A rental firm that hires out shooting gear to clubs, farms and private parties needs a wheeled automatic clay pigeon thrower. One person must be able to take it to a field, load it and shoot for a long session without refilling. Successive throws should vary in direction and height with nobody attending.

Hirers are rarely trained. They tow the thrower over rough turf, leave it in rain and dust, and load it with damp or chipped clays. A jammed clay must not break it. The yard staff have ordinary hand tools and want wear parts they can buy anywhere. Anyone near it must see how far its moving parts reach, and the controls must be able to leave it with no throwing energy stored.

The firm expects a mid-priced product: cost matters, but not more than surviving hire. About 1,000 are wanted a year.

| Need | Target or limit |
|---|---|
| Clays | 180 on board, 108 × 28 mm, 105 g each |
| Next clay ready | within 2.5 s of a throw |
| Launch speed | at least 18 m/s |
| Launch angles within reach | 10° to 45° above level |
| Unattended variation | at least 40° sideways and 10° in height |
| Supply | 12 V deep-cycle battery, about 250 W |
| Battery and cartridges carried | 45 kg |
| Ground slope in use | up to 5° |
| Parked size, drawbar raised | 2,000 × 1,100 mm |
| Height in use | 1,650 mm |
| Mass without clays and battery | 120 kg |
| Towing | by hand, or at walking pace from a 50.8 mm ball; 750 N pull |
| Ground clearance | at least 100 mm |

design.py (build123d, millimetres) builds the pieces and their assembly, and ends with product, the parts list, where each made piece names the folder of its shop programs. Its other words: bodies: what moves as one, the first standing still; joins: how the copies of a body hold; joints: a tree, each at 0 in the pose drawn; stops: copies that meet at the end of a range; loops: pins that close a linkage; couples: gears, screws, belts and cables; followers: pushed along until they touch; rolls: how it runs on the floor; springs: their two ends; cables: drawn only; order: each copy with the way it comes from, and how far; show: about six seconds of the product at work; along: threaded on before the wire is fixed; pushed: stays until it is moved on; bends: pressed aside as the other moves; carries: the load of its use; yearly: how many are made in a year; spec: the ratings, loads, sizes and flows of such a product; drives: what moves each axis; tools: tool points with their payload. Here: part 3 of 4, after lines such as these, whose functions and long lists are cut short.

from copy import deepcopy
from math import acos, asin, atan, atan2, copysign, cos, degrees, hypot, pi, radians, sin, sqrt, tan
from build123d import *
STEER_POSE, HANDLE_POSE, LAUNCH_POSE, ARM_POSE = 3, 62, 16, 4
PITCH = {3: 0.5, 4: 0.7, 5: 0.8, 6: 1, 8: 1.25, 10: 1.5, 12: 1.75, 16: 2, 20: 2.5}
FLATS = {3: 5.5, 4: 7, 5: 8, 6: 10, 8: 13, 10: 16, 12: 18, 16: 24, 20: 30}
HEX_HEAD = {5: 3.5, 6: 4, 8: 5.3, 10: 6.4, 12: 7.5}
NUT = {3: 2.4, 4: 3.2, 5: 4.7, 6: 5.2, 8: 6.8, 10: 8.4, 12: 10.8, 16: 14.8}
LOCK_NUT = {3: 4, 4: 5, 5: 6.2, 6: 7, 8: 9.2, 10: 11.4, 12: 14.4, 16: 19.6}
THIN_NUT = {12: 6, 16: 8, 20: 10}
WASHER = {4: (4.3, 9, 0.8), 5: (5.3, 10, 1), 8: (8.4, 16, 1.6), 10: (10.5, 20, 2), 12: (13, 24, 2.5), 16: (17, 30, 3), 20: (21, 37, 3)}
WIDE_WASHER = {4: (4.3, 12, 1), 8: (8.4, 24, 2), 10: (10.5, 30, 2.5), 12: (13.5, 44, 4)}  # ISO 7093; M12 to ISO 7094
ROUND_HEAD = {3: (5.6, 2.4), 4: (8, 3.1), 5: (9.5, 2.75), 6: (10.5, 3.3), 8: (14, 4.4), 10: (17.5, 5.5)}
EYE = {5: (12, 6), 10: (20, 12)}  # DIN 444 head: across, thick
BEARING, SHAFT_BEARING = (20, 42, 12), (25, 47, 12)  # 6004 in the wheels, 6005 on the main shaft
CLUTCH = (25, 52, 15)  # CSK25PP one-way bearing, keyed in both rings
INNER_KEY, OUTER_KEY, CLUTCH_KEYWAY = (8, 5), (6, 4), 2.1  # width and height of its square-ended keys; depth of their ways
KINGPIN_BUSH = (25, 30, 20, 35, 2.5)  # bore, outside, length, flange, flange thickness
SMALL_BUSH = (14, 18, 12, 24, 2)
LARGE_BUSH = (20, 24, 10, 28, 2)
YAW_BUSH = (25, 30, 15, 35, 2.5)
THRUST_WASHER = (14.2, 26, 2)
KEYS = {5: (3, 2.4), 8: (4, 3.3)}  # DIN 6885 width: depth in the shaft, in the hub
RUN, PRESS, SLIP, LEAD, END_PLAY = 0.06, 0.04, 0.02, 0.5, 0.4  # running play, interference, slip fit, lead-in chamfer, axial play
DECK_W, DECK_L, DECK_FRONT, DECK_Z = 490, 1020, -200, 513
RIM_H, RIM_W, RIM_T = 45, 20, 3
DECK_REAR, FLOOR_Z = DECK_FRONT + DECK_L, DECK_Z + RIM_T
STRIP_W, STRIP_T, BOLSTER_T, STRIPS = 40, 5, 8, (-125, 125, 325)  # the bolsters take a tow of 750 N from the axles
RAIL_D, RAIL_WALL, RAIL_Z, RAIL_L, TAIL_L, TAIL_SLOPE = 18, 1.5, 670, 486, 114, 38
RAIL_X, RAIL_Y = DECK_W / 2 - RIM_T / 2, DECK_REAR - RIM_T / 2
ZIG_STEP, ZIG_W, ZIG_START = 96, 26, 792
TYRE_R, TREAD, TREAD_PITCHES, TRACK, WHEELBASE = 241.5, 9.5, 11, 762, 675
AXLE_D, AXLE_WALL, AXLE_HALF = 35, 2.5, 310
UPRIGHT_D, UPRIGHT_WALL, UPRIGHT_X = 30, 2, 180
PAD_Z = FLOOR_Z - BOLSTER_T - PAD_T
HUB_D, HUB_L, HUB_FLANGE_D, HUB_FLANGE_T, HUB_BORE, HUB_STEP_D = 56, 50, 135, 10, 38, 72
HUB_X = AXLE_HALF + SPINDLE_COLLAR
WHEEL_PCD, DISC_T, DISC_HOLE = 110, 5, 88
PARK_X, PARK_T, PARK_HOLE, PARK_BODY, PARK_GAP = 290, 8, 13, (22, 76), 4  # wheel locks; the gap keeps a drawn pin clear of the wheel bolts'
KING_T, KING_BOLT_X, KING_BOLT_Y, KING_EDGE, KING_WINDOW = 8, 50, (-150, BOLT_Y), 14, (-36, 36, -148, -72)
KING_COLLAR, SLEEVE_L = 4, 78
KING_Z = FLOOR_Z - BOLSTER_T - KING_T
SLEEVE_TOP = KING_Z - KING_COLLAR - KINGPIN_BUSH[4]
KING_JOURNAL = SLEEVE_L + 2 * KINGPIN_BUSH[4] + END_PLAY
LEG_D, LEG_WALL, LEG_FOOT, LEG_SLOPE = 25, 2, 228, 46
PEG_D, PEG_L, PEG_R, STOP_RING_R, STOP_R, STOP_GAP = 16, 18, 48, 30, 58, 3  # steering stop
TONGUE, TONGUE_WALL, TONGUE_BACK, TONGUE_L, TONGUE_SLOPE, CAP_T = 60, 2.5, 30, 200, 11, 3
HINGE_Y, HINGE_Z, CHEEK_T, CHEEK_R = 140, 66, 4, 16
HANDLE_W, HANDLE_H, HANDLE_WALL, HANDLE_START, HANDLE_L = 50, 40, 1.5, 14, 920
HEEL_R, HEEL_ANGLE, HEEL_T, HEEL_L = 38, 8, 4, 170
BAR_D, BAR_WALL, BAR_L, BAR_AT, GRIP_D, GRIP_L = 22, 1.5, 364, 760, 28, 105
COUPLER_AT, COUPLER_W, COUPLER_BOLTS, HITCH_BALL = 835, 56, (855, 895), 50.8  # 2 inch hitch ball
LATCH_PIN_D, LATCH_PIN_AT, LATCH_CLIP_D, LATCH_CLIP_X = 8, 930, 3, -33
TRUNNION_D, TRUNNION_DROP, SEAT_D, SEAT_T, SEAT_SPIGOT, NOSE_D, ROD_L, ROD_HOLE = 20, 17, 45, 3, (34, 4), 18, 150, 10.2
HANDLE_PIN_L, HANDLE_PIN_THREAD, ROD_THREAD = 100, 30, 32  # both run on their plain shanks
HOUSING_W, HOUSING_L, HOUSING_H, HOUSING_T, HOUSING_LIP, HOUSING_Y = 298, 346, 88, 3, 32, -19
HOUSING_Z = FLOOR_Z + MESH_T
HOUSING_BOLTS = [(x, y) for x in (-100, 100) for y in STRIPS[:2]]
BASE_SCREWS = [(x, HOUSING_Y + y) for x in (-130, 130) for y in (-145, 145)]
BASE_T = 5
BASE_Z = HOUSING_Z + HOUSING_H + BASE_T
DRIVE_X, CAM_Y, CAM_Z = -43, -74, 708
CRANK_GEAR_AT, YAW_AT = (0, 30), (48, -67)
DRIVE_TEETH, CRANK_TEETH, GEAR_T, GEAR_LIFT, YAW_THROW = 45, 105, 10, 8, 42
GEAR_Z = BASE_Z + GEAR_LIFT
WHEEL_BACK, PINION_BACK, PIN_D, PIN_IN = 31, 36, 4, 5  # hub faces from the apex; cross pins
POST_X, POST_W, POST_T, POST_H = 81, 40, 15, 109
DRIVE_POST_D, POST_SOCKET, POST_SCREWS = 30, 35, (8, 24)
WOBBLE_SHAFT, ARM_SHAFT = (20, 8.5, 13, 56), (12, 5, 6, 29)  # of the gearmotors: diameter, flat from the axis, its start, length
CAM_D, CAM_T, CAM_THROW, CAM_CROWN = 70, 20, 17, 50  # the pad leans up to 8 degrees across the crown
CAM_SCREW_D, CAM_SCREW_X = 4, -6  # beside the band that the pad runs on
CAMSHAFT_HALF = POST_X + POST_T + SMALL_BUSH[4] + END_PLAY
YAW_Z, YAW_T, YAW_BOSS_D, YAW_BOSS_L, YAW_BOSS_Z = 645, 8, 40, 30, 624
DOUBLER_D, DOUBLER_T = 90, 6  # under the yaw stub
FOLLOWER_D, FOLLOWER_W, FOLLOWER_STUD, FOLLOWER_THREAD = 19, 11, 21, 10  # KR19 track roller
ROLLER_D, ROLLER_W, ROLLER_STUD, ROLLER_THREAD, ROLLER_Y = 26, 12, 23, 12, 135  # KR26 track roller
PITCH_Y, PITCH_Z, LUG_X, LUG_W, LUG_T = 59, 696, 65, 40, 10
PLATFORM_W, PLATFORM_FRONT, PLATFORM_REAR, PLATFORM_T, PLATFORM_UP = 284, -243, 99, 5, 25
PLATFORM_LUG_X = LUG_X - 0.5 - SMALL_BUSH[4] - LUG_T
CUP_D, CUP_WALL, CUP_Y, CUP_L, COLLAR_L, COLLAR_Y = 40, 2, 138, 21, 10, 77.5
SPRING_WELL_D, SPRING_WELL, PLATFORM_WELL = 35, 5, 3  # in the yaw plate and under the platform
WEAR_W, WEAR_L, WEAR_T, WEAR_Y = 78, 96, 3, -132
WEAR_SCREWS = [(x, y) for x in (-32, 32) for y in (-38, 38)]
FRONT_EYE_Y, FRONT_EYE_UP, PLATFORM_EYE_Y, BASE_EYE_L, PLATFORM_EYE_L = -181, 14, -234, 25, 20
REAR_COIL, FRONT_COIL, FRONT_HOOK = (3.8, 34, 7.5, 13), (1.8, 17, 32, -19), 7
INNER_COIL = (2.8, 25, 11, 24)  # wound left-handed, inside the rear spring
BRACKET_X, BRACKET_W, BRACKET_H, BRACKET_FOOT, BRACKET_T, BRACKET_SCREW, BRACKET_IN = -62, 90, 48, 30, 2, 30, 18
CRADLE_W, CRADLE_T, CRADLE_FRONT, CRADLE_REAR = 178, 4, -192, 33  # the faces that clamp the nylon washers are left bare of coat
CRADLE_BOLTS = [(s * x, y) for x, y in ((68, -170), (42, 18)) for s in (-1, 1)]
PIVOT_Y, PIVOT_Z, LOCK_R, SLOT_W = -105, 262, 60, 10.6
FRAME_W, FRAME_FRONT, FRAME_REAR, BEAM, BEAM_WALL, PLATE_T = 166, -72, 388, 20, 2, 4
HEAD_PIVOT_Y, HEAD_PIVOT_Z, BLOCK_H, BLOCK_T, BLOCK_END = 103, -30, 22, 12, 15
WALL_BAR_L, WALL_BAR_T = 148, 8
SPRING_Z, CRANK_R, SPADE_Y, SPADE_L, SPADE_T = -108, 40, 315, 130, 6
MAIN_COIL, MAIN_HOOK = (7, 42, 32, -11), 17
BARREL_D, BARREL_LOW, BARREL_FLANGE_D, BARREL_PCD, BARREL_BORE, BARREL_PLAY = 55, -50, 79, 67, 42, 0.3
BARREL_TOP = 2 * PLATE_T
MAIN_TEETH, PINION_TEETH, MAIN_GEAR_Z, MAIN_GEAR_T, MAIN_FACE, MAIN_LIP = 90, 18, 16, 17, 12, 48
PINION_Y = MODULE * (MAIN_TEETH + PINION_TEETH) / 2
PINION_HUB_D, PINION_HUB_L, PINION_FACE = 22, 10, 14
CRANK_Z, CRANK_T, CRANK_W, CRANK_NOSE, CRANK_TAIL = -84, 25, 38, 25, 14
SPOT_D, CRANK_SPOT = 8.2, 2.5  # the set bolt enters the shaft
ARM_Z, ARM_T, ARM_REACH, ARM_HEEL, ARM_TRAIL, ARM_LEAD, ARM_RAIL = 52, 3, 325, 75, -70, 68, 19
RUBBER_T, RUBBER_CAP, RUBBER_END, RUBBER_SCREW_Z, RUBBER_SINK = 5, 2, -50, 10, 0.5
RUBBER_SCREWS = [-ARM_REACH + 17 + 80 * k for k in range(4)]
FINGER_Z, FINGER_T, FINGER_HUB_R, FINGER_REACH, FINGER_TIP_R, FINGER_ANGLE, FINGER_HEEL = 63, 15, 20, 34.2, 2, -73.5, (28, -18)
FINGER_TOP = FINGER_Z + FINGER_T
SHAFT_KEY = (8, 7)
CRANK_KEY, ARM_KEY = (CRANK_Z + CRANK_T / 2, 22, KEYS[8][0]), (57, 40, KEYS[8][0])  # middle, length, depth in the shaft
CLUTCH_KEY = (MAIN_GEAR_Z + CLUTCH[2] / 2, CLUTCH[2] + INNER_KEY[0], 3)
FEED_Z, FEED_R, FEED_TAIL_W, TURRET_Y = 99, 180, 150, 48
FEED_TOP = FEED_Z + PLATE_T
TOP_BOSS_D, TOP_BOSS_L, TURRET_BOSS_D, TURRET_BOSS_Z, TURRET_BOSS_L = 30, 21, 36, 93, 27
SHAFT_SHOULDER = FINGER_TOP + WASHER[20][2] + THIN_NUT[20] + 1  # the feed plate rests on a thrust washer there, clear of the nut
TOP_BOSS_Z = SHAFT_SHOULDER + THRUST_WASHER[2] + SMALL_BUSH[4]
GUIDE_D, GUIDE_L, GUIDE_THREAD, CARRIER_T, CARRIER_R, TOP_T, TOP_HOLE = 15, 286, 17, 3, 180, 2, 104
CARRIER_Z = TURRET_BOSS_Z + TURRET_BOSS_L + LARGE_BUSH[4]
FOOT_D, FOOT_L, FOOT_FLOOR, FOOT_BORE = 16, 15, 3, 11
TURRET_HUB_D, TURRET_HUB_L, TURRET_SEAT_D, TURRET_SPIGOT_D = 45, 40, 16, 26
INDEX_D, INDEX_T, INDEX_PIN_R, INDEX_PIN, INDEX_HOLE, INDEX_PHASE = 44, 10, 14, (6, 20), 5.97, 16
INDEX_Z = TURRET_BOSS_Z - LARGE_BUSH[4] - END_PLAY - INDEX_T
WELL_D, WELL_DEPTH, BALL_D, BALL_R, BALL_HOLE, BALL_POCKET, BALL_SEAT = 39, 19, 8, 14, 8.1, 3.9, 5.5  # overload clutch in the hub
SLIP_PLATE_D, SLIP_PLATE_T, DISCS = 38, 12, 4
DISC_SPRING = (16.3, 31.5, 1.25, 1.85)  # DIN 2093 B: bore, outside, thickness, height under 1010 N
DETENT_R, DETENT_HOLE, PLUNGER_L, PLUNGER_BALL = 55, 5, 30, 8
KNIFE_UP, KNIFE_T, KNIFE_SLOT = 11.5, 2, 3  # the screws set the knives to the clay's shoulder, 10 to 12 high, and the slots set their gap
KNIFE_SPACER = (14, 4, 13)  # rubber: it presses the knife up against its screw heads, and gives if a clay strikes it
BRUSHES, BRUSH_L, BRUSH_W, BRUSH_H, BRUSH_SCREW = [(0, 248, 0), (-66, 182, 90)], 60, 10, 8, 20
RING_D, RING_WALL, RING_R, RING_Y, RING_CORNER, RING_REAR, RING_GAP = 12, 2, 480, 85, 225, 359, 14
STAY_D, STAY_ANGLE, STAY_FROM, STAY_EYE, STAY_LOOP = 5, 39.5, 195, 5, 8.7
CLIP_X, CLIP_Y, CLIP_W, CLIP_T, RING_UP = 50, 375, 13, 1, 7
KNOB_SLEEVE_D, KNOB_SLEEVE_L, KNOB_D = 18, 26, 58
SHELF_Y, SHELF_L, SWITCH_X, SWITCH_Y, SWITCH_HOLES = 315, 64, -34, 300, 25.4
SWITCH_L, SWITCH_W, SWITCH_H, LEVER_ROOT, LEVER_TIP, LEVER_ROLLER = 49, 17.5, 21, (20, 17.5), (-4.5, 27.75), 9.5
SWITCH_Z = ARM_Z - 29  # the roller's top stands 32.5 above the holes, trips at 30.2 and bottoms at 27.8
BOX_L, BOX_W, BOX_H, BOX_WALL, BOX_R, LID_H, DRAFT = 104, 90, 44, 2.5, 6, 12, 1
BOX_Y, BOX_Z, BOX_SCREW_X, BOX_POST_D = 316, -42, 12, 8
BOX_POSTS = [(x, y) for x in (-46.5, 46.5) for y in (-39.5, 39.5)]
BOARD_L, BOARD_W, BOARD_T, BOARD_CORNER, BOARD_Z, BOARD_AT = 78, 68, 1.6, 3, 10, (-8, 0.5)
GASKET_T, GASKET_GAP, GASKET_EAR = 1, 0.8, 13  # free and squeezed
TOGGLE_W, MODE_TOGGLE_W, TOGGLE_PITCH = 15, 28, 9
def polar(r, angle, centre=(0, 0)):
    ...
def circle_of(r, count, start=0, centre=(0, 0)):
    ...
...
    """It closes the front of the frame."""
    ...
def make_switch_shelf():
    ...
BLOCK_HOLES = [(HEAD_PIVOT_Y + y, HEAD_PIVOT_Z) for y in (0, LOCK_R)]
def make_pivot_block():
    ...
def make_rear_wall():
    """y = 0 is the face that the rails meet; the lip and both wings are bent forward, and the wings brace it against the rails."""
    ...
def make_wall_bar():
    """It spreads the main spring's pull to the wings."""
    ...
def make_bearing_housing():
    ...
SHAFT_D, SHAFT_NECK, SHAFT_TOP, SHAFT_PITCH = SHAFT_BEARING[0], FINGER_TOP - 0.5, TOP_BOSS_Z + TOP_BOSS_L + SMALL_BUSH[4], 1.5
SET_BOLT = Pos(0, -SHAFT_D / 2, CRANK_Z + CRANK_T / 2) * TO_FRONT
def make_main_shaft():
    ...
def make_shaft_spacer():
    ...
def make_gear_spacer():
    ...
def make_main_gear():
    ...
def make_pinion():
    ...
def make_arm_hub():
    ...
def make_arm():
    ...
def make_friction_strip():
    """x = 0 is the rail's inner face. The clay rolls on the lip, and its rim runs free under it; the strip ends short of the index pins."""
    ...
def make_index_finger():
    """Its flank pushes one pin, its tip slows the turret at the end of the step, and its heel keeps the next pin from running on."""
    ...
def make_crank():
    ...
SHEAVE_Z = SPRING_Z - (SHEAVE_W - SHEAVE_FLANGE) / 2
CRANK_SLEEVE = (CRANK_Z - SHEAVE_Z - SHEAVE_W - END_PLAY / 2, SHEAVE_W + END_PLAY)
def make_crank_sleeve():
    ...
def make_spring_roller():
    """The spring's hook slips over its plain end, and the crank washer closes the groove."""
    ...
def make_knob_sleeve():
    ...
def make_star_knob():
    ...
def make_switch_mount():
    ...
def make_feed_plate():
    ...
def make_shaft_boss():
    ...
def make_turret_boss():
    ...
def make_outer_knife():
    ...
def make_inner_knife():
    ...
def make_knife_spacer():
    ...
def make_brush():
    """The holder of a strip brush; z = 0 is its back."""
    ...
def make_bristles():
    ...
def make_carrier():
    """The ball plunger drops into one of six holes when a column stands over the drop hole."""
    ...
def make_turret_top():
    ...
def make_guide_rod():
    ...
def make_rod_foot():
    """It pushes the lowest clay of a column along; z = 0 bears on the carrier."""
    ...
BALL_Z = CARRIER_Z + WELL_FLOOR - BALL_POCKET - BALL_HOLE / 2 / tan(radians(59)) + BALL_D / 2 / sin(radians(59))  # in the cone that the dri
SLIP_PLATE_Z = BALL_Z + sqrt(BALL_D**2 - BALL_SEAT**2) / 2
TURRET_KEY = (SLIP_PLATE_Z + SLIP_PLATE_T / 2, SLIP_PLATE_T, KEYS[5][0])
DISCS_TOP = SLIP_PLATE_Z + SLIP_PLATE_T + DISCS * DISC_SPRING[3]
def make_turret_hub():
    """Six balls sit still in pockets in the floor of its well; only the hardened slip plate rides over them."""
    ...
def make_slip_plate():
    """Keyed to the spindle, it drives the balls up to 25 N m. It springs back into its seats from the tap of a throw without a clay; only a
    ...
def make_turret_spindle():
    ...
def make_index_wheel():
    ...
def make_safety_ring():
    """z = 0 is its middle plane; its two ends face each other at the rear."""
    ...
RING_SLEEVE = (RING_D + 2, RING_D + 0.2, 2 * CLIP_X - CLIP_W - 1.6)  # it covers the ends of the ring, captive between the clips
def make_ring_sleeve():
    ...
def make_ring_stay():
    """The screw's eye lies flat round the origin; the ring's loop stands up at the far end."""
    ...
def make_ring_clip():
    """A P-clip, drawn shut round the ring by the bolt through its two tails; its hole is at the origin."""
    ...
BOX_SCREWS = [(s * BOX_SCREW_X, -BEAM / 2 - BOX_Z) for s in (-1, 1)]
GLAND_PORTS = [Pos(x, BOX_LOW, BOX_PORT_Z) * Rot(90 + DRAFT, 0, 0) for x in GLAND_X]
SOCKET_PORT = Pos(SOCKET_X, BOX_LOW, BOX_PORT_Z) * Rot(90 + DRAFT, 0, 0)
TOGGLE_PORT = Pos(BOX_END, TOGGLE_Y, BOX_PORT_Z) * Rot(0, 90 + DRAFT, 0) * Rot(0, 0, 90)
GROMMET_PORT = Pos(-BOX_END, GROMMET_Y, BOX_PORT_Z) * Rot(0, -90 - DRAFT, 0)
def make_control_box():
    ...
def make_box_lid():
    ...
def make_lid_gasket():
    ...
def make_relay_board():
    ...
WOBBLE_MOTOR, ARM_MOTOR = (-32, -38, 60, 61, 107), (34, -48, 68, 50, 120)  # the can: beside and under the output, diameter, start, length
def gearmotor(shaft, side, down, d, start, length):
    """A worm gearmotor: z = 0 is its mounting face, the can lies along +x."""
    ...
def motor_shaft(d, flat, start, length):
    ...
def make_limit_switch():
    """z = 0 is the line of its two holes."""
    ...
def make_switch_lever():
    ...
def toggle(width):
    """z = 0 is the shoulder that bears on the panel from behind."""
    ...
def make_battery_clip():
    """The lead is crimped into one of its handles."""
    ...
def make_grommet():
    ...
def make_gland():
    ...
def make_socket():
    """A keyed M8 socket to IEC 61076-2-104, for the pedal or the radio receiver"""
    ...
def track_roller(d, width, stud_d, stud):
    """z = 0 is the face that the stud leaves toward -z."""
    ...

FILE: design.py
def make_ball_plunger():
    """z = 0 is the top of its ball, pressed in."""
    with BuildPart() as p:
        with Locations((0, 0, -0.4)):
            shank(12, PLUNGER_L)
        with Locations((0, 0, -PLUNGER_BALL / 2)):
            Sphere(PLUNGER_BALL / 2, rotation=(90, 0, 0))
        extrude(hexagon(6, -0.4 - PLUNGER_L), 5, mode=Mode.SUBTRACT)
    return p.part


def clutch_ring(outer):
    with BuildPart() as p:
        add(ring(CLUTCH, outer))
        if outer:
            with Locations((0, (CLUTCH[1] - OUTER_KEY[1]) / 2, 0)):
                Box(OUTER_KEY[0], OUTER_KEY[1], CLUTCH[2], align=(Align.CENTER, Align.MIN, Align.MIN), mode=Mode.SUBTRACT)
        else:
            hub_keyway(CLUTCH[0], INNER_KEY[0], 0, CLUTCH[2], depth=CLUTCH_KEYWAY)
    return p.part


def make_roller_stud():
    with BuildPart() as p:
        revolve(turned([(10, ROLLER_STUD), (19, 1), (14, ROLLER_W - 1), (19, 1)], start=-ROLLER_STUD, lead=0.3))
    return p.part


def make_roller_ring():
    with BuildPart() as p:
        revolve(turned([(ROLLER_D, ROLLER_W - 1.2)], [(14 + RUN, ROLLER_W - 1.2)], 1.1))
    return p.part


# ================================================================ standard parts
def hexagon(across, z=0):
    with BuildSketch(Plane.XY.offset(z)) as section:
        RegularPolygon(across / 2, 6, major_radius=False)
    return section.sketch


def shank(d, length):
    Cylinder(d / 2, length, align=UNDER)


def hex_bolt(d, length):
    with BuildPart() as p:
        extrude(hexagon(FLATS[d]), HEX_HEAD[d])
        shank(d, length)
    return p.part


def cap_screw(d, length):
    with BuildPart() as p:
        Cylinder((1.5 * d + 1) / 2, d, align=ON)
        shank(d, length)
        extrude(hexagon(0.75 * d, d), -d / 2, mode=Mode.SUBTRACT)
    return p.part


def round_screw(d, length, head=None):
    across, high = head or ROUND_HEAD[d]
    with BuildPart() as p:
        Cylinder(across / 2, high, align=ON)
        fillet(p.edges().sort_by(Axis.Z)[-1], 0.75 * high)
        shank(d, length)
        extrude(hexagon(0.6 * d, high), -high / 2, mode=Mode.SUBTRACT)
    return p.part


def sunk_screw(d, length):
    with BuildPart() as p:
        Cone(d / 2, 1.12 * d, 0.62 * d, align=UNDER)
        shank(d, length)
        extrude(hexagon(0.6 * d), -d / 3, mode=Mode.SUBTRACT)
    return p.part


def set_screw(d, length):
    with BuildPart() as p:
        shank(d, length)
        extrude(hexagon(d / 2), -d / 2, mode=Mode.SUBTRACT)
    return p.part


def nut(d, high=None, locking=False):
    with BuildPart() as p:
        extrude(hexagon(FLATS[d]), high or NUT[d])
        if locking:
            Cylinder(0.45 * FLATS[d], LOCK_NUT[d], align=ON)
        bore(Pos(0, 0, 2 * d), d, 2 * d)
    return p.part


def washer(hole, d, t):
    return spacer(d, hole, t)


def eye_bolt(d, length, thick=None):
    """The eye's middle is the origin and its axis is X."""
    with BuildPart() as p:
        Cylinder(EYE[d][0] / 2, thick or EYE[d][1], rotation=(0, 90, 0))
        with Locations((0, 0, -0.8 * d if thick else 0)):
            shank(d, length - 0.8 * d if thick else length)
        bore(TO_RIGHT * Pos(0, 0, d), d + 0.1, 2 * d)
    return p.part


def bush(hole, d, length, flange, flange_t):
    """z = 0 is the underside of the flange; the body goes toward -z."""
    with BuildPart() as p:
        revolve(turned([(d + PRESS, length - flange_t), (flange, flange_t)], [(hole, length)], flange_t - length, 0.3))
    return p.part


def ring(sizes, outer):
    hole, d, width = sizes
    part = hole + 0.32 * (d - hole)
    if not outer:
        return spacer(part, hole, width)
    with BuildPart() as p:
        seal = d - 0.3 * (d - hole)
        revolve(turned([(d, width)], [(seal, 0.3), (part + RUN, width - 0.6), (seal, 0.3)], lead=0.3))
    return p.part


def key(w, length, high=None):
    with BuildPart() as p:
        extrude(key_outline(w, length), high or w)
    return p.part


def square_key(w, high, length):
    with BuildPart() as p:
        Box(length, w, high, align=ON)
    return p.part


def steel_ball(d):
    with BuildPart() as p:
        Sphere(d / 2)
    return p.part


def disc_spring(hole, d, t, high):
    """It stands on its outer rim."""
    with BuildPart() as p:
        with BuildSketch(Plane.XZ):
            outline([(hole / 2, high - t), (d / 2, 0), (d / 2, t), (hole / 2, high)])
        revolve()
    return p.part


def dowel(d, length):
    with BuildPart() as p:
        revolve(turned([(d, length)], lead=d / 10))
    return p.part


# ================================================================ where things are
def place(frame, *point):
    return [round(v, 4) for v in (frame * Pos(*point)).position]


def way(frame, *direction):
    return [round(v, 6) for v in (frame * Pos(*direction)).position - frame.position]


def stretched(frame, a, b, inset):
    """Where a hooked spring lies between two points of a frame."""
    along = (Vector(b) - Vector(a)).normalized()
    start, end = Vector(a) + along * inset[0], Vector(b) - along * inset[1]
    return frame * Plane(start, x_dir=Vector(1, 0, 0) - along * along.X, z_dir=along).location, (end - start).length


def hook_inset(wire, hook, d, thick):
    """How far from the middle of an eye's hole the wire of a spring's hook lies."""
    return (d - wire) / 2 - hook / 2 + sqrt(hook**2 - thick**2) / 2


SIDES = [(-1, TO_LEFT), (1, TO_RIGHT)]
WAGON = Location()
AXLE = Pos(0, 0, TYRE_R)
STEER = Pos(0, WHEELBASE, TYRE_R) * Rot(0, 0, STEER_POSE)
WHEELS = [axle * side for axle in (AXLE, STEER) for side in (TO_LEFT * Rot(0, 0, 180), TO_RIGHT)]
KINGPIN = Pos(0, WHEELBASE, KING_Z) * DOWN
DRAWBAR = STEER * Rot(-TONGUE_SLOPE, 0, 0)
HANDLE = STEER * Pos(0, HINGE_Y, HINGE_Z) * Rot(HANDLE_POSE, 0, 0)
ROD, TRUNNION = DRAWBAR * Pos(0, *HEEL), DRAWBAR * Pos(0, HEEL[0], -TRUNNION_DROP)
BASE, UNDER_BASE = Pos(0, 0, BASE_Z), Pos(0, 0, BASE_Z - BASE_T)
DRIVE_SHAFT, DRIVE, POST, APEX = (Pos(DRIVE_X, CAM_Y, z) * Rot(0, 0, DRIVE_PHASE) for z in (BASE_Z - BASE_T, GEAR_Z, GEAR_Z + GEAR_T, CAM_Z))
CRANK_GEAR = Pos(*CRANK_GEAR_AT, GEAR_Z) * Rot(0, 0, YAW_LINE)
CAMSHAFT = Pos(0, CAM_Y, CAM_Z) * LENGTHWISE
ROLLER = Pos(0, ROLLER_Y, BASE_Z + ROLLER_D / 2) * Rot(0, 0, ROLLER_LINE) * Pos(ROLLER_W / 2, 0, 0) * TO_LEFT
BRACKET = UNDER_BASE * Pos(BRACKET_X, BASE_REAR) * DOWN
WOBBLE_TOGGLE = BRACKET * Pos(0, BRACKET_T, BRACKET_H - 22) * TO_FRONT
PLATFORM = Pos(0, PITCH_Y, PITCH_Z) * Rot(-PITCH_POSE, 0, 0)
HEAD = PLATFORM * Pos(0, PIVOT_Y, PIVOT_Z) * Rot(-HEAD_POSE, 0, 0) * Pos(0, -HEAD_PIVOT_Y, -HEAD_PIVOT_Z)
ARM = HEAD * Rot(0, 0, ARM_POSE)
PINION = HEAD * Pos(0, PINION_Y) * Rot(0, 0, 180 / PINION_TEETH)
TURRET = HEAD * Pos(0, TURRET_Y)
SWITCH = HEAD * Pos(SWITCH_X, SWITCH_Y, SWITCH_Z)
BOX = HEAD * Pos(FRAME_W / 2, BOX_Y, BOX_Z) * LENGTHWISE
STAY_Z = FEED_Z - STAY_D / 2
RING = HEAD * Pos(0, RING_REAR, FEED_TOP + RING_UP) * Rot(degrees(atan2(FEED_TOP + RING_UP - STAY_Z - STAY_LOOP, RING_REAR - polar(RING_R, STAY_ANGLE - 90, (0, RING_Y))[1])), 0, 0) * Pos(0, -RING_REAR)
CRANK_PIN = (*polar(CRANK_R, 90 + ARM_POSE), SPRING_Z)
MAIN_SPRING, MAIN_COIL_L = stretched(HEAD, CRANK_PIN, (0, SPADE_Y, SPRING_Z), (-(MAIN_HOOK + MAIN_COIL[0]) / 2, hook_inset(MAIN_COIL[0], MAIN_HOOK, 10, SPADE_T)))
EYES = [BASE * Pos(0, FRONT_EYE_Y, FRONT_EYE_UP), PLATFORM * Pos(0, PLATFORM_EYE_Y, PLATFORM_UP - FRONT_EYE_UP) * DOWN]
FRONT_SPRING, FRONT_COIL_L = stretched(WAGON, EYES[0].position, EYES[1].position, [hook_inset(FRONT_COIL[0], FRONT_HOOK, 5, EYE[5][1])] * 2)
SPRING_CUP = Pos(0, CUP_Y, YAW_Z + YAW_T)
REAR_SPRING = SPRING_CUP * Pos(0, 0, -SPRING_WELL)
REAR_COIL_L, INNER_COIL_L = (place(PLATFORM, 0, COLLAR_Y + sizes[1] / 2, PLATFORM_UP + PLATFORM_WELL)[2] - REAR_SPRING.position.Z for sizes in (REAR_COIL, INNER_COIL))
HANDLE_SPRING = TRUNNION * Pos(0, 0, TRUNNION_D / 2 + SEAT_T)
CLIPS = [Pos(*at, HOUSING_Z) * Rot(0, 0, 90) * Rot(lean, 0, 0) * Pos(0, 0, 6 * sin(radians(lean))) for at, lean in (((167, 180), 16), ((163, 125), 7))]
HANK = Pos(166, 200, 678) * Rot(14, 14, 0)


def make_main_spring():
    return hooked_coil(MAIN_COIL, MAIN_HOOK, MAIN_COIL_L)


def make_front_spring():
    return hooked_coil(FRONT_COIL, FRONT_HOOK, FRONT_COIL_L)


def make_rear_spring():
    return coil(REAR_COIL, REAR_COIL_L)


def make_inner_spring():
    return coil(INNER_COIL, INNER_COIL_L)


def copies(piece, places):
    return [at * piece for at in places]


def plates(x, t):
    """A left and a right plate of thickness t, whose inner faces stand x from the middle."""
    return [Pos(-x - t, 0, 0), Pos(x, 0, 0)]


def outward(frame, x, y=0, z=0):
    return [frame * Pos(s * x, y, z) * side for s, side in SIDES]


def spots(frame, points, z, turned_by=Location()):
    return [frame * Pos(x, y, z) * turned_by for x, y in points]


if __name__ == "__main__":
    RIM_TOP, HALF, PLATFORM_TOP = DECK_Z + RIM_H, DECK_W / 2, PLATFORM_UP + PLATFORM_T

    AXLE_HEADS, HOUSING_HEADS = spots(WAGON, PAD_BOLTS + KING_BOLTS, FLOOR_Z), spots(WAGON, HOUSING_BOLTS, HOUSING_Z + HOUSING_T)
    DECK_NUTS = spots(WAGON, PAD_BOLTS, PAD_Z, DOWN) + spots(WAGON, KING_BOLTS, KING_Z, DOWN) + spots(WAGON, HOUSING_BOLTS, FLOOR_Z - STRIP_T, DOWN)
    WHEEL_BEARINGS = [at * Pos(0, 0, z) for at in WHEELS for z in (HUB_X, HUB_X + HUB_L - BEARING[2])]
    SHAFT_BEARINGS = [HEAD * Pos(0, 0, z) for z in (BARREL_LOW, BARREL_TOP - SHAFT_BEARING[2])]
    AXLE_ENDS = [at * Pos(0, 0, HUB_X + HUB_L) for at in WHEELS] + [KINGPIN * Pos(0, 0, KING_COLLAR + KING_JOURNAL)]
    CROSS_BOLTS = [outward(HANDLE, HANDLE_W / 2 + HEEL_T, *HEEL_IN_HANDLE), *[outward(HANDLE, COUPLER_W / 2, y) for y in COUPLER_BOLTS]]
    SHAFT_ENDS = outward(Pos(0, CAM_Y, CAM_Z), CAMSHAFT_HALF) + outward(Pos(0, PITCH_Y, PITCH_Z), LUG_X + LUG_T)
    GEAR_STUB_TOP, YAW_STUB_TOP = BASE * Pos(*CRANK_GEAR_AT, sum(GEAR_STUB[3:])), BASE * Pos(*YAW_AT, sum(YAW_STUB[3:]))
    PAD_SCREWS = spots(PLATFORM * Pos(0, WEAR_Y), WEAR_SCREWS, PLATFORM_UP - WEAR_T, DOWN)
    HEAD_BOLTS = [at for y, z in BLOCK_HOLES for at in outward(HEAD, FRAME_W / 2, y, z)]
    CRANK_END = ARM * Pos(0, CRANK_R, CRANK_Z - sum(CRANK_SLEEVE)) * DOWN
    SWITCH_BOLTS = [SWITCH * Pos(s * SWITCH_HOLES / 2, -SWITCH_W / 2, 0) * TO_FRONT for s in (-1, 1)]
    RUBBER_BOLTS = [ARM * Pos(ARM_TRAIL + ARM_T + RUBBER_T - RUBBER_SINK, y, ARM_Z + RUBBER_SCREW_Z) * TO_RIGHT for y in RUBBER_SCREWS]
    CLIP_BOLTS = [(s * CLIP_X, CLIP_Y) for s in (-1, 1)]
    TOGGLES = [BOX * TOGGLE_PORT * Pos(0, 0, -BOX_WALL), WOBBLE_TOGGLE]
    DISC_STACK = [TURRET * Pos(0, 0, DISCS_TOP - (DISCS - k - k % 2) * DISC_SPRING[3]) * (DOWN if k % 2 else Location()) for k in range(DISCS)]
    bush_14, bush_20, washer_8, washer_10 = bush(*SMALL_BUSH), bush(*LARGE_BUSH), washer(*WASHER[8]), washer(*WASHER[10])
    inner_ring, outer_ring = ring(BEARING, False), ring(BEARING, True)

    assembly = Compound(children=[
        *copies(make_deck_side(), [Pos(-HALF, DECK_REAR, DECK_Z) * Rot(0, 0, -90), Pos(HALF, DECK_FRONT, DECK_Z) * Rot(0, 0, 90)]),  # Deck side
        *copies(make_deck_end(), [Pos(-HALF, DECK_FRONT, DECK_Z), Pos(HALF, DECK_REAR, DECK_Z) * Rot(0, 0, 180)]),  # Deck end
        *copies(make_cross_strip(), [Pos(0, y, FLOOR_Z - STRIP_T) for y in STRIPS]),  # Cross strip
        *copies(make_bolster(), [Pos(0, y, FLOOR_Z - BOLSTER_T) for y in BOLSTERS]),  # Bolster
        Pos(0, 0, FLOOR_Z) * make_mesh(),  # Mesh-1
        *copies(make_side_zigzag(), [Pos(s * RAIL_X + RIM_T / 2, ZIG_START, RIM_TOP) * Rot(0, 0, 180) * LENGTHWISE for s in (-1, 1)]),  # Side zigzag
        Pos(-2 * ZIG_STEP, DECK_REAR, RIM_TOP) * CROSSWISE * make_end_zigzag(),  # End zigzag-1
        Pos(-RAIL_X, RAIL_Y, RAIL_Z) * make_end_rail(),  # End rail-1
        Pos(-RAIL_X, RAIL_Y, RAIL_Z) * Rot(0, 0, -90) * make_left_rail(),  # Left rail-1
        Pos(RAIL_X, RAIL_Y, RAIL_Z) * Rot(0, 0, -90) * make_right_rail(),  # Right rail-1
        *copies(make_rail_tail(), [Pos(s * RAIL_X, RAIL_Y - RAIL_L, RAIL_Z) * Rot(0, 0, -90) * Rot(0, TAIL_SLOPE, 0) for s in (-1, 1)]),  # Rail tail
        *copies(washer_8, AXLE_HEADS + HOUSING_HEADS + DECK_NUTS),  # Deck washer
        *copies(hex_bolt(8, 30), [at * Pos(0, 0, WASHER[8][2]) for at in AXLE_HEADS]),  # Axle bolt
        *copies(hex_bolt(8, 25), [at * Pos(0, 0, WASHER[8][2]) for at in HOUSING_HEADS]),  # Housing bolt
        *copies(nut(8, locking=True), [at * Pos(0, 0, WASHER[8][2]) for at in DECK_NUTS]),  # Deck nut

        *copies(make_axle_tube(), [AXLE * TO_RIGHT, STEER * TO_RIGHT]),  # Axle tube
        *copies(make_spindle(), [at * Pos(0, 0, AXLE_HALF) for at in WHEELS]),  # Spindle
        *copies(make_upright(), [AXLE * Pos(s * UPRIGHT_X, 0) for s in (-1, 1)]),  # Upright
        *copies(make_axle_pad(), [Rot(0, 0, a) * Pos(UPRIGHT_X, 0, PAD_Z) for a in (180, 0)]),  # Axle pad
        *copies(make_hub(), [at * Pos(0, 0, HUB_X) for at in WHEELS]),  # Hub
        *copies(inner_ring, WHEEL_BEARINGS),  # Inner ring
        *copies(outer_ring, WHEEL_BEARINGS),  # Outer ring
        *copies(make_hub_spacer(), [at * Pos(0, 0, HUB_X + BEARING[2]) for at in WHEELS]),  # Hub spacer
        *copies(washer(*WASHER[16]), AXLE_ENDS),  # Spindle washer
        *copies(nut(16, locking=True), [at * Pos(0, 0, WASHER[16][2]) for at in AXLE_ENDS]),  # Spindle nut
        *copies(make_rim(), [at * Pos(0, 0, TRACK / 2) for at in WHEELS]),  # Rim
        *copies(make_tyre(), [at * Pos(0, 0, TRACK / 2) for at in WHEELS]),  # Tyre
        *copies(hex_bolt(10, 16), [b for at in WHEELS for b in spots(at, circle_of(WHEEL_PCD / 2, 4, 45), HUB_X + HUB_L + DISC_T)]),  # Wheel bolt

        Pos(0, WHEELBASE, KING_Z) * make_kingpin_plate(),  # Kingpin plate-1
        KINGPIN * make_kingpin(),  # Kingpin-1
        KINGPIN * Pos(0, PEG_R, 1 - KING_T) * make_stop_peg(),  # Stop peg-1
        STEER * Pos(0, 0, SLEEVE_TOP - SLEEVE_L - TYRE_R) * make_kingpin_sleeve(),  # Kingpin sleeve-1
        STEER * Pos(0, 0, SLEEVE_TOP - STOP_GAP - KING_T - TYRE_R) * make_steering_stop(),  # Steering stop-1
        *copies(bush(*KINGPIN_BUSH), [STEER * Pos(0, 0, SLEEVE_TOP - TYRE_R), STEER * Pos(0, 0, SLEEVE_TOP - SLEEVE_L - TYRE_R) * DOWN]),  # Kingpin bush
        *copies(make_leg(), [STEER * Rot(0, 0, a) * Pos(LEG_FOOT, 0) * Rot(0, LEG_SLOPE - 90, 0) for a in (180, 0)]),  # Leg
        *copies(make_lock_lug(), [STEER * at * LENGTHWISE for at in plates(PARK_X, PARK_T)]),  # Lock lug
        *copies(make_wheel_lock(), outward(STEER, HUB_X + HUB_BACK - PARK_GAP, WHEEL_PCD / 2)),  # Wheel lock
        DRAWBAR * make_tongue(),  # Tongue-1
        DRAWBAR * Pos(0, TONGUE_L) * TO_REAR * make_tongue_cap(),  # Tongue cap-1
        *copies(make_tongue_cheek(), [DRAWBAR * at * LENGTHWISE for at in plates(TONGUE / 2, CHEEK_T)]),  # Tongue cheek
        DRAWBAR * Pos(-TONGUE / 2 - CHEEK_T, *HANDLE_STOP) * TO_RIGHT * make_handle_stop(),  # Handle stop-1
        HANDLE * make_handle_tube(),  # Handle tube-1
        *copies(make_heel_plate(), [HANDLE * at * LENGTHWISE for at in plates(HANDLE_W / 2, HEEL_T)]),  # Heel plate
        HANDLE * TO_RIGHT * make_handle_sleeve(),  # Handle sleeve-1
        HANDLE * Pos(0, BAR_AT) * TO_RIGHT * make_crossbar(),  # Crossbar-1
        *copies(make_grip(), outward(HANDLE, BAR_L / 2, BAR_AT)),  # Grip
        *copies(make_crush_tube(), [HANDLE * Pos(-HANDLE_W / 2, y) * TO_RIGHT for y in COUPLER_BOLTS]),  # Crush tube
        HANDLE * make_coupler(),  # Coupler-1
        HANDLE * Pos(LATCH_CLIP_X, LATCH_PIN_AT) * LENGTHWISE * make_latch_clip(),  # Latch clip-1
        *copies(hex_bolt(10, 70), [right for _, right in CROSS_BOLTS]),  # Cross bolt
        *copies(nut(10, locking=True), [left for left, _ in CROSS_BOLTS]),  # Cross nut
        *copies(make_heel_spacer(), outward(ROD, HANDLE_W / 2 - HEEL_SPACER[2])),  # Heel spacer
        HANDLE * Pos(TONGUE / 2 + CHEEK_T, 0) * TO_RIGHT * hex_bolt(12, HANDLE_PIN_L),  # Handle pin-1
        HANDLE * Pos(-TONGUE / 2 - CHEEK_T, 0) * TO_LEFT * washer(*WASHER[12]),  # Handle washer-1
        HANDLE * Pos(-TONGUE / 2 - CHEEK_T - WASHER[12][2], 0) * TO_LEFT * nut(12, locking=True),  # Handle nut-1
        TRUNNION * Rot(0, 90, 0) * make_trunnion(),  # Trunnion-1
        TRUNNION * Pos(0, 0, TRUNNION_D / 2 - 0.07) * make_spring_seat(),  # Spring seat-1
        HANDLE_SPRING * make_handle_spring(),  # Handle spring-1
        ROD * Pos(0, 0, -EYE[10][0] / 2) * DOWN * make_spring_cap(),  # Spring cap-1
        ROD * eye_bolt(10, ROD_L),  # Spring rod-1
        DRAWBAR * Pos(0, HEEL[0], -TONGUE / 2) * DOWN * washer_10,  # Rod washer-1
        DRAWBAR * Pos(0, HEEL[0], -TONGUE / 2 - WASHER[10][2]) * DOWN * nut(10, locking=True),  # Rod nut-1

        Pos(0, HOUSING_Y, HOUSING_Z) * make_wobble_housing(),  # Wobble housing-1
        UNDER_BASE * make_base_plate(),  # Base plate-1
        *copies(hex_bolt(6, 16), spots(BASE, BASE_SCREWS, 0)),  # Base screw
        *copies(nut(6, locking=True), spots(UNDER_BASE, BASE_SCREWS, -HOUSING_T, DOWN)),  # Base nut
        BRACKET * make_toggle_bracket(),  # Toggle bracket-1
        *copies(round_screw(4, 6), spots(UNDER_BASE, BRACKET_SCREWS, -BRACKET_T, DOWN) + spots(HEAD, MOUNT_SCREWS, PLATE_T + BRACKET_T)),  # Bracket screw
        UNDER_BASE * Pos(DRIVE_X, CAM_Y) * gearmotor(WOBBLE_SHAFT, *WOBBLE_MOTOR),  # Wobble motor-1
        DRIVE_SHAFT * motor_shaft(*WOBBLE_SHAFT),  # Wobble motor shaft-1
        *copies(round_screw(6, 16), spots(BASE * Pos(DRIVE_X, CAM_Y), MOTOR_SCREWS, 0) + spots(HEAD, HEAD_MOTOR_SCREWS, PLATE_T)),  # Motor screw
        DRIVE * make_drive_gear(),  # Drive gear-1
        POST * make_drive_post(),  # Drive post-1
        *copies(set_screw(6, 8), [POST * Pos(WOBBLE_SHAFT[1] + 8, 0, z) * TO_RIGHT for z in POST_SCREWS]),  # Post set screw
        APEX * make_bevel_wheel(),  # Bevel wheel-1
        APEX * Pos(0, 0, PIN_IN - WHEEL_BACK) * TO_FRONT * Pos(0, 0, -12) * spacer(PIN_D, 2.4, 24),  # Spring pin-1
        CAMSHAFT * CAMSHAFT_PIN * Pos(0, 0, -12) * spacer(PIN_D, 2.4, 24),  # Spring pin-2
        CAMSHAFT * Pos(0, 0, DRIVE_X) * Rot(0, 0, PINION_PHASE) * make_bevel_pinion(),  # Bevel pinion-1
        CAMSHAFT * make_camshaft(),  # Camshaft-1
        CAMSHAFT * key_seat(SMALL_BUSH[0], KEYS[5][0], CAM_KEY_X).location * key(5, CAM_KEY),  # Cam key-1
        CAMSHAFT * Pos(0, -CAM_THROW, -CAM_T / 2) * make_cam(),  # Cam-1
        CAMSHAFT * Pos(0, SMALL_BUSH[0] / 2 - KEYS[5][0] + 5 + 6, CAM_SCREW_X) * TO_REAR * set_screw(CAM_SCREW_D, 6),  # Cam set screw-1
        *copies(make_cam_post(), [at * Pos(0, CAM_Y, BASE_Z) * LENGTHWISE for at in plates(POST_X, POST_T)]),  # Cam post
        *copies(bush_14, outward(Pos(0, CAM_Y, CAM_Z), POST_X + POST_T)),  # Post bush
        *copies(washer(*WIDE_WASHER[8]), SHAFT_ENDS + [GEAR_STUB_TOP]),  # End washer
        *copies(hex_bolt(8, 16), [at * Pos(0, 0, WIDE_WASHER[8][2]) for at in SHAFT_ENDS]),  # End screw
        BASE * Pos(*CRANK_GEAR_AT) * make_gear_stub(),  # Gear stub-1
        CRANK_GEAR * make_crank_gear(),  # Crank gear-1
        CRANK_GEAR * DOWN * bush_14,  # Gear bush-1
        GEAR_STUB_TOP * Pos(0, 0, WIDE_WASHER[8][2]) * hex_bolt(8, 35),  # Gear bolt-1
        UNDER_BASE * Pos(*CRANK_GEAR_AT) * DOWN * nut(8, locking=True),  # Gear nut-1
        CRANK_GEAR * Pos(YAW_THROW, 0, GEAR_T) * make_roller_spacer(),  # Roller spacer-1
        CRANK_GEAR * Pos(YAW_THROW, 0, GEAR_T + FOLLOWER_SPACER[2]) * track_roller(FOLLOWER_D, FOLLOWER_W, 8, FOLLOWER_STUD),  # Crank roller-1
        BASE * Pos(*YAW_AT) * make_yaw_stub(),  # Yaw stub-1
        UNDER_BASE * Pos(*YAW_AT, -DOUBLER_T) * make_yaw_doubler(),  # Yaw doubler-1
        UNDER_BASE * Pos(*YAW_AT, -DOUBLER_T) * DOWN * hex_bolt(12, 80),  # Yaw bolt-1
        YAW_STUB_TOP * washer(*WIDE_WASHER[12]),  # Yaw washer-1
        YAW_STUB_TOP * Pos(0, 0, WIDE_WASHER[12][2]) * nut(12, locking=True),  # Yaw nut-1
        Pos(0, 0, YAW_Z) * make_yaw_plate(),  # Yaw plate-1
        Pos(*YAW_AT, YAW_BOSS_Z) * make_yaw_boss(),  # Yaw boss-1
        *copies(bush(*YAW_BUSH), [Pos(*YAW_AT, YAW_BOSS_Z + YAW_BOSS_L), Pos(*YAW_AT, YAW_BOSS_Z) * DOWN]),  # Yaw bush
        *copies(make_yaw_lug(), [at * Pos(0, PITCH_Y, YAW_Z + YAW_T) * LENGTHWISE for at in plates(LUG_X, LUG_T)]),  # Yaw lug
        ROLLER * Pos(ROLLER_LUG[1], 0, -LUG_T) * Rot(0, 0, 90) * make_roller_lug(),  # Roller lug-1
        ROLLER * make_roller_stud(),  # Roller stud-1
        ROLLER * make_roller_ring(),  # Roller ring-1
        ROLLER * Pos(0, 0, -LUG_T) * DOWN * washer_10,  # Roller washer-1
        ROLLER * Pos(0, 0, -LUG_T - WASHER[10][2]) * DOWN * nut(10),  # Roller nut-1
        SPRING_CUP * make_spring_cup(),  # Spring cup-1
        REAR_SPRING * Rot(0, 0, 225) * make_rear_spring(),  # Rear spring-1
        REAR_SPRING * Rot(0, 0, 225) * make_inner_spring(),  # Inner spring-1
        Pos(0, PITCH_Y, PITCH_Z) * LENGTHWISE * make_pitch_axle(),  # Pitch axle-1
        PLATFORM * Pos(0, 0, PLATFORM_UP) * make_platform(),  # Platform-1
        *copies(make_platform_lug(), [PLATFORM * at * Pos(0, 0, PLATFORM_UP) * DOWN * LENGTHWISE for at in plates(PLATFORM_LUG_X, LUG_T)]),  # Platform lug
        *copies(bush_14, outward(PLATFORM, PLATFORM_LUG_X + LUG_T)),  # Pitch bush
        PLATFORM * Pos(0, COLLAR_Y, PLATFORM_UP) * DOWN * make_spring_collar(),  # Spring collar-1
        PLATFORM * Pos(0, WEAR_Y, PLATFORM_UP - WEAR_T) * make_wear_pad(),  # Wear pad-1
        *copies(washer(*WASHER[4]), PAD_SCREWS),  # Pad washer
        *copies(round_screw(4, 8), [at * Pos(0, 0, WASHER[4][2]) for at in PAD_SCREWS]),  # Pad screw
        EYES[0] * eye_bolt(5, BASE_EYE_L),  # Base eye-1
        EYES[1] * eye_bolt(5, PLATFORM_EYE_L),  # Platform eye-1
        *copies(nut(5), [at * Pos(0, 0, -FRONT_EYE_UP) for at in EYES] + [UNDER_BASE * Pos(0, FRONT_EYE_Y) * DOWN]),  # Eye nut
        FRONT_SPRING * make_front_spring(),  # Front spring-1
        PLATFORM * make_left_cheek(),  # Left cheek-1
        PLATFORM * make_right_cheek(),  # Right cheek-1
        *copies(washer_8, spots(PLATFORM, CRADLE_BOLTS, PLATFORM_TOP + CRADLE_T)),  # Cradle washer
        *copies(round_screw(8, 20), spots(PLATFORM, CRADLE_BOLTS, PLATFORM_UP, DOWN)),  # Cradle bolt
        *copies(nut(8, locking=True), spots(PLATFORM, CRADLE_BOLTS, PLATFORM_TOP + CRADLE_T + WASHER[8][2])),  # Cradle nut

        *copies(make_head_rail(), [HEAD * Pos(s * (FRAME_W - BEAM) / 2, 0, -BEAM / 2) for s in (-1, 1)]),  # Head rail
        HEAD * make_top_plate(),  # Top plate-1
        HEAD * Pos(0, 0, -BEAM - PLATE_T) * make_lower_plate(),  # Lower plate-1
        HEAD * Pos(0, FRAME_FRONT) * CROSSWISE * make_nose_plate(),  # Nose plate-1
        HEAD * make_switch_shelf(),  # Switch shelf-1
        HEAD * Pos(0, FRAME_REAR) * make_rear_wall(),  # Rear wall-1
        HEAD * Pos(0, FRAME_REAR, SPRING_Z) * TO_FRONT * make_wall_bar(),  # Wall bar-1
        *copies(make_pivot_block(), [HEAD * at * LENGTHWISE for at in plates(FRAME_W / 2 - BLOCK_T, BLOCK_T)]),  # Pivot block
        *copies(washer_10, HEAD_BOLTS),  # Nylon washer
        *copies(washer_10, [at * Pos(0, 0, (CRADLE_W - FRAME_W) / 2) for at in HEAD_BOLTS]),  # Head washer
        *copies(hex_bolt(10, 20), [at * Pos(0, 0, (CRADLE_W - FRAME_W) / 2 + WASHER[10][2]) for at in HEAD_BOLTS]),  # Head bolt
        HEAD * make_bearing_housing(),  # Bearing housing-1
        *copies(round_screw(4, 8), spots(HEAD, BARREL_SCREWS, BARREL_TOP)),  # Housing screw
        *copies(ring(SHAFT_BEARING, False), SHAFT_BEARINGS),  # Main inner ring
        *copies(ring(SHAFT_BEARING, True), SHAFT_BEARINGS),  # Main outer ring
        ARM * make_main_shaft(),  # Main shaft-1
        ARM * Pos(0, 0, BARREL_LOW + SHAFT_BEARING[2]) * make_shaft_spacer(),  # Shaft spacer-1
        ARM * Pos(0, 0, BARREL_TOP) * make_gear_spacer(),  # Gear spacer-1
        ARM * key_seat(CLUTCH[0], CLUTCH_KEY[2], CLUTCH_KEY[0]).location * square_key(*INNER_KEY, CLUTCH[2]),  # Clutch key-1
        ARM * Pos(0, 0, MAIN_GEAR_Z) * clutch_ring(False),  # Clutch inner-1
        HEAD * Pos(0, 0, MAIN_GEAR_Z) * clutch_ring(True),  # Clutch outer-1
        HEAD * key_seat(CLUTCH[1], OUTER_KEY[1] / 2, CLUTCH_KEY[0]).location * square_key(*OUTER_KEY, CLUTCH[2]),  # Gear key-1
        HEAD * Pos(0, 0, MAIN_GEAR_Z) * make_main_gear(),  # Main gear-1
        HEAD * Pos(0, PINION_Y) * Rot(0, 0, 90) * gearmotor(ARM_SHAFT, *ARM_MOTOR),  # Arm motor-1
        PINION * motor_shaft(*ARM_SHAFT),  # Arm motor shaft-1
        PINION * Pos(0, 0, MAIN_GEAR_Z - PINION_HUB_L) * make_pinion(),  # Pinion-1
        PINION * Pos(ARM_SHAFT[1] + 6, 0, MAIN_GEAR_Z - PINION_HUB_L / 2) * TO_RIGHT * set_screw(6, 6),  # Pinion set screw-1
        ARM * key_seat(SHAFT_D, CRANK_KEY[2], CRANK_KEY[0]).location * key(SHAFT_KEY[0], CRANK_KEY[1], SHAFT_KEY[1]),  # Crank key-1
        ARM * key_seat(SHAFT_D, ARM_KEY[2], ARM_KEY[0]).location * key(SHAFT_KEY[0], ARM_KEY[1], SHAFT_KEY[1]),  # Arm key-1
        ARM * make_arm_hub(),  # Arm hub-1
        ARM * Pos(0, 0, ARM_Z) * make_arm(),  # Arm-1
        *copies(round_screw(6, 16), spots(ARM, ARM_SCREWS, ARM_Z + ARM_T)),  # Arm screw
        ARM * Pos(ARM_TRAIL + ARM_T, 0, ARM_Z) * make_friction_strip(),  # Friction strip-1
        *copies(sunk_screw(3, 12), RUBBER_BOLTS),  # Strip screw
        *copies(nut(3, locking=True), [at * Pos(0, 0, RUBBER_SINK - RUBBER_T - ARM_T) * DOWN for at in RUBBER_BOLTS]),  # Strip nut
        ARM * Pos(0, 0, FINGER_Z) * make_index_finger(),  # Index finger-1
        ARM * Pos(0, 0, FINGER_TOP) * washer(*WASHER[20]),  # Shaft washer-1
        ARM * Pos(0, 0, FINGER_TOP + WASHER[20][2]) * nut(20, THIN_NUT[20]),  # Shaft nut-1
        ARM * Pos(0, 0, SHAFT_SHOULDER) * washer(*THRUST_WASHER),  # Thrust washer-1
        ARM * Pos(0, 0, CRANK_Z) * make_crank(),  # Crank-1
        ARM * SET_BOLT * Pos(0, 0, 25 - CRANK_SPOT) * hex_bolt(8, 25),  # Crank set bolt-1
        ARM * Pos(0, -CRANK_NOSE, CRANK_Z + CRANK_T / 2) * TO_FRONT * nut(8),  # Crank nut-1
        ARM * Pos(0, CRANK_R, CRANK_Z) * DOWN * make_crank_sleeve(),  # Crank sleeve-1
        ARM * Pos(0, CRANK_R, SHEAVE_Z) * make_spring_roller(),  # Spring roller-1
        CRANK_END * washer(*WIDE_WASHER[10]),  # Crank washer-1
        CRANK_END * Pos(0, 0, WIDE_WASHER[10][2]) * round_screw(10, 50),  # Crank pin-1
        MAIN_SPRING * make_main_spring(),  # Main spring-1
        HEAD * Pos(0, SPADE_Y, SPRING_Z) * TO_FRONT * eye_bolt(10, SPADE_L, SPADE_T),  # Spade bolt-1
        HEAD * Pos(0, FRAME_REAR - WALL_BAR_T, SPRING_Z) * TO_FRONT * nut(10, locking=True),  # Spade nut-1

        HEAD * Pos(0, FRAME_REAR + PLATE_T, SPRING_Z) * TO_REAR * make_knob_sleeve(),  # Knob sleeve-1
        HEAD * Pos(0, FRAME_REAR + PLATE_T + KNOB_SLEEVE_L, SPRING_Z) * TO_REAR * Rot(0, 0, 30) * make_star_knob(),  # Star knob-1
        HEAD * Pos(SWITCH_X, MOUNT_Y, PLATE_T) * make_switch_mount(),  # Switch mount-1
        SWITCH * make_limit_switch(),  # Limit switch-1
        SWITCH * make_switch_lever(),  # Switch lever-1
        *copies(round_screw(4, 25), SWITCH_BOLTS),  # Switch screw
        *copies(nut(4, locking=True), [at * Pos(0, 0, -SWITCH_W - BRACKET_T) * DOWN for at in SWITCH_BOLTS]),  # Switch nut

        HEAD * Pos(0, 0, FEED_Z) * make_feed_plate(),  # Feed plate-1
        HEAD * Pos(0, 0, TOP_BOSS_Z) * make_shaft_boss(),  # Shaft boss-1
        *copies(bush_14, [HEAD * Pos(0, 0, TOP_BOSS_Z + TOP_BOSS_L), HEAD * Pos(0, 0, TOP_BOSS_Z) * DOWN]),  # Shaft bush
        TURRET * Pos(0, 0, TURRET_BOSS_Z) * make_turret_boss(),  # Turret boss-1
        *copies(bush_20, [TURRET * Pos(0, 0, TURRET_BOSS_Z + TURRET_BOSS_L), TURRET * Pos(0, 0, TURRET_BOSS_Z) * DOWN]),  # Turret bush
        TURRET * Pos(0, 0, FEED_TOP + KNIFE_UP) * make_outer_knife(),  # Outer knife-1
        TURRET * Pos(0, 0, FEED_TOP + KNIFE_UP) * make_inner_knife(),  # Inner knife-1
        *copies(make_knife_spacer(), spots(HEAD, KNIFE_SCREWS, FEED_TOP + (KNIFE_UP - KNIFE_SPACER[2]) / 2)),  # Knife spacer
        *copies(round_screw(4, 25), spots(HEAD, KNIFE_SCREWS, FEED_TOP + KNIFE_UP + KNIFE_T)),  # Knife screw
        *copies(nut(4, locking=True), spots(HEAD, KNIFE_SCREWS, FEED_Z, DOWN)),  # Knife nut
        *copies(make_brush(), [HEAD * Pos(x, y, FEED_Z) * Rot(0, 0, a) for x, y, a in BRUSHES]),  # Brush
        *copies(make_bristles(), [HEAD * Pos(x, y, FEED_Z - BRUSH_H) * Rot(0, 0, a) for x, y, a in BRUSHES]),  # Bristles
        *copies(sunk_screw(4, 10), spots(HEAD, BRUSH_SCREWS, FEED_TOP)),  # Brush screw
        TURRET * Pos(DETENT_R, 0, CARRIER_Z) * make_ball_plunger(),  # Ball plunger-1
        *copies(nut(12, THIN_NUT[12]), [TURRET * Pos(DETENT_R, 0, FEED_TOP), TURRET * Pos(DETENT_R, 0, FEED_Z) * DOWN]),  # Plunger nut
        TURRET * make_turret_spindle(),  # Turret spindle-1
        TURRET * Pos(0, 0, INDEX_Z) * make_index_wheel(),  # Index wheel-1
        *copies(dowel(*INDEX_PIN), spots(TURRET, INDEX_PINS, INDEX_Z + INDEX_T - INDEX_PIN[1])),  # Index pin
        TURRET * Pos(0, 0, CARRIER_Z) * make_carrier(),  # Carrier-1
        TURRET * Pos(0, 0, CARRIER_Z) * make_turret_hub(),  # Turret hub-1
        *copies(steel_ball(BALL_D), spots(TURRET, BALLS, BALL_Z)),  # Clutch ball
        TURRET * key_seat(TURRET_SEAT_D, TURRET_KEY[2], TURRET_KEY[0]).location * key(5, TURRET_KEY[1]),  # Turret key-1
        TURRET * Pos(0, 0, SLIP_PLATE_Z) * make_slip_plate(),  # Slip plate-1
        *copies(disc_spring(*DISC_SPRING), DISC_STACK),  # Disc spring
        TURRET * Pos(0, 0, DISCS_TOP) * washer(*WIDE_WASHER[12]),  # Turret washer-1
        TURRET * Pos(0, 0, DISCS_TOP + WIDE_WASHER[12][2]) * nut(12, locking=True),  # Turret nut-1
        *copies(make_guide_rod(), spots(TURRET, OUTER_AT + INNER_AT, CARRIER_Z + CARRIER_T)),  # Guide rod
        *copies(make_rod_foot(), spots(TURRET, OUTER_AT, CARRIER_Z, DOWN)),  # Rod foot
        *copies(cap_screw(6, 20), spots(TURRET, OUTER_AT, CARRIER_Z - FOOT_FLOOR, DOWN)),  # Foot screw
        *copies(round_screw(6, 16), spots(TURRET, INNER_AT, CARRIER_Z, DOWN)),  # Rod screw
        TURRET * Pos(0, 0, CARRIER_Z + CARRIER_T + GUIDE_L) * make_turret_top(),  # Turret top-1
        *copies(hex_bolt(6, 16), spots(TURRET, OUTER_AT + INNER_AT, CARRIER_Z + CARRIER_T + GUIDE_L + TOP_T)),  # Top screw
        RING * make_safety_ring(),  # Safety ring-1
        RING * Pos(-RING_SLEEVE[2] / 2, RING_REAR) * TO_RIGHT * make_ring_sleeve(),  # Ring sleeve-1
        *copies(make_ring_stay(), [HEAD * Pos(*at, STAY_Z) * Rot(0, 0, s * STAY_ANGLE - 90) for at, s in zip(STAY_SCREWS, (-1, 1))]),  # Ring stay
        *copies(sunk_screw(4, 16), spots(HEAD, STAY_SCREWS, FEED_TOP)),  # Stay screw
        *copies(washer(*WIDE_WASHER[4]), spots(HEAD, STAY_SCREWS, FEED_Z - STAY_D, DOWN)),  # Stay washer
        *copies(nut(4, locking=True), spots(HEAD, STAY_SCREWS, FEED_Z - STAY_D - WIDE_WASHER[4][2], DOWN)),  # Stay nut
        *copies(make_ring_clip(), spots(HEAD, CLIP_BOLTS, FEED_TOP)),  # Ring clip
        *copies(hex_bolt(6, 20), spots(HEAD, CLIP_BOLTS, FEED_TOP + 2 * CLIP_T)),  # Feed bolt
        *copies(nut(6, locking=True), spots(HEAD, CLIP_BOLTS, FEED_Z - PLATE_T, DOWN)),  # Feed nut

        BOX * make_control_box(),  # Control box-1
        BOX * Pos(0, 0, BOX_H + (GASKET_GAP - GASKET_T) / 2) * make_lid_gasket(),  # Lid gasket-1
        BOX * Pos(0, 0, BOX_H + GASKET_GAP + LID_H) * DOWN * make_box_lid(),  # Box lid-1
        *copies(round_screw(2.9, 13, ROUND_HEAD[3]), spots(BOX, BOX_POSTS, BOX_H + GASKET_GAP + 3)),  # Lid screw
        *copies(washer(*WASHER[5]), spots(BOX, BOX_SCREWS, BOX_WALL)),  # Box washer
        *copies(round_screw(5, 30), spots(BOX, BOX_SCREWS, BOX_WALL + WASHER[5][2])),  # Box screw
        *copies(nut(5, locking=True), spots(BOX, BOX_SCREWS, -BEAM, DOWN)),  # Box nut
        BOX * Pos(*BOARD_AT, BOARD_Z) * make_relay_board(),  # Relay board-1
        *copies(round_screw(2.9, 9.5, ROUND_HEAD[3]), spots(BOX, BOARD_SCREWS, BOARD_Z + BOARD_T)),  # Board screw
        *copies(make_gland(), [BOX * at for at in GLAND_PORTS]),  # Gland
        *copies(nut(16, THIN_NUT[16]), [BOX * at * Pos(0, 0, -BOX_WALL) * DOWN for at in GLAND_PORTS]),  # Gland nut
        BOX * SOCKET_PORT * make_socket(),  # Pedal socket-1
        BOX * SOCKET_PORT * Pos(0, 0, -BOX_WALL) * DOWN * nut(8, 4),  # Socket nut-1
        BOX * GROMMET_PORT * make_grommet(),  # Grommet-1
        TOGGLES[0] * toggle(MODE_TOGGLE_W),  # Mode toggle-1
        TOGGLES[1] * toggle(TOGGLE_W),  # Wobble toggle-1
        *copies(nut(12, THIN_NUT[12]), [at * Pos(0, 0, t) for at, t in zip(TOGGLES, (BOX_WALL, BRACKET_T))]),  # Toggle nut
        CLIPS[0] * make_battery_clip(),  # Plus clip-1
        CLIPS[1] * make_battery_clip(),  # Minus clip-1
    ])


# ================================================================ the product
def made(material, finish, *names):
    return {name: {"folder": name.lower().replace(" ", "_"), "material": material, "finish": finish} for name in names}


def bought(name, finish=None, grams=None, material=None, threads=None):
    return {"bought": name, **{k: v for k, v in (("finish", finish), ("grams", grams), ("material", material), ("threads", threads)) if v}}


def thread(male, d, start, end, pitch=None):
    return {"male": male, "d": d, "pitch": pitch or PITCH[d], "from": list(start), "to": list(end)}


def on_axis(male, d, z0, z1, pitch=None):
    return [thread(male, d, (0, 0, z0), (0, 0, z1), pitch)]


def one(*names):
    return [f"{name}-1" for name in names]


def nos(name, first, last=None):
    """Copies first to last of a piece; with one number, copies 1 to that number."""
    return [f"{name}-{k}" for k in (range(first, last + 1) if last else range(1, first + 1))]


def joined(how, host, *others):
    return [[other, host, how] for group in others for other in ([group] if isinstance(group, str) else group)]


def hinge(name, on, moves, frame, axis=(0, 0, 1), **more):
    return {"name": name, "type": "hinge", "on": on, "moves": moves, "at": place(frame, 0, 0, 0), "axis": way(frame, *axis), **more}


UP, BELOW, LEFT, RIGHT, FRONT, REAR = (0, 0, 1), (0, 0, -1), (-1, 0, 0), (1, 0, 0), (0, -1, 0), (0, 1, 0)


def put(what, side=None, travel=30, frame=WAGON):
    step = {"put": [what] if isinstance(what, str) else what}
    return {**step, "from": way(frame, *side), "travel": travel} if side else step
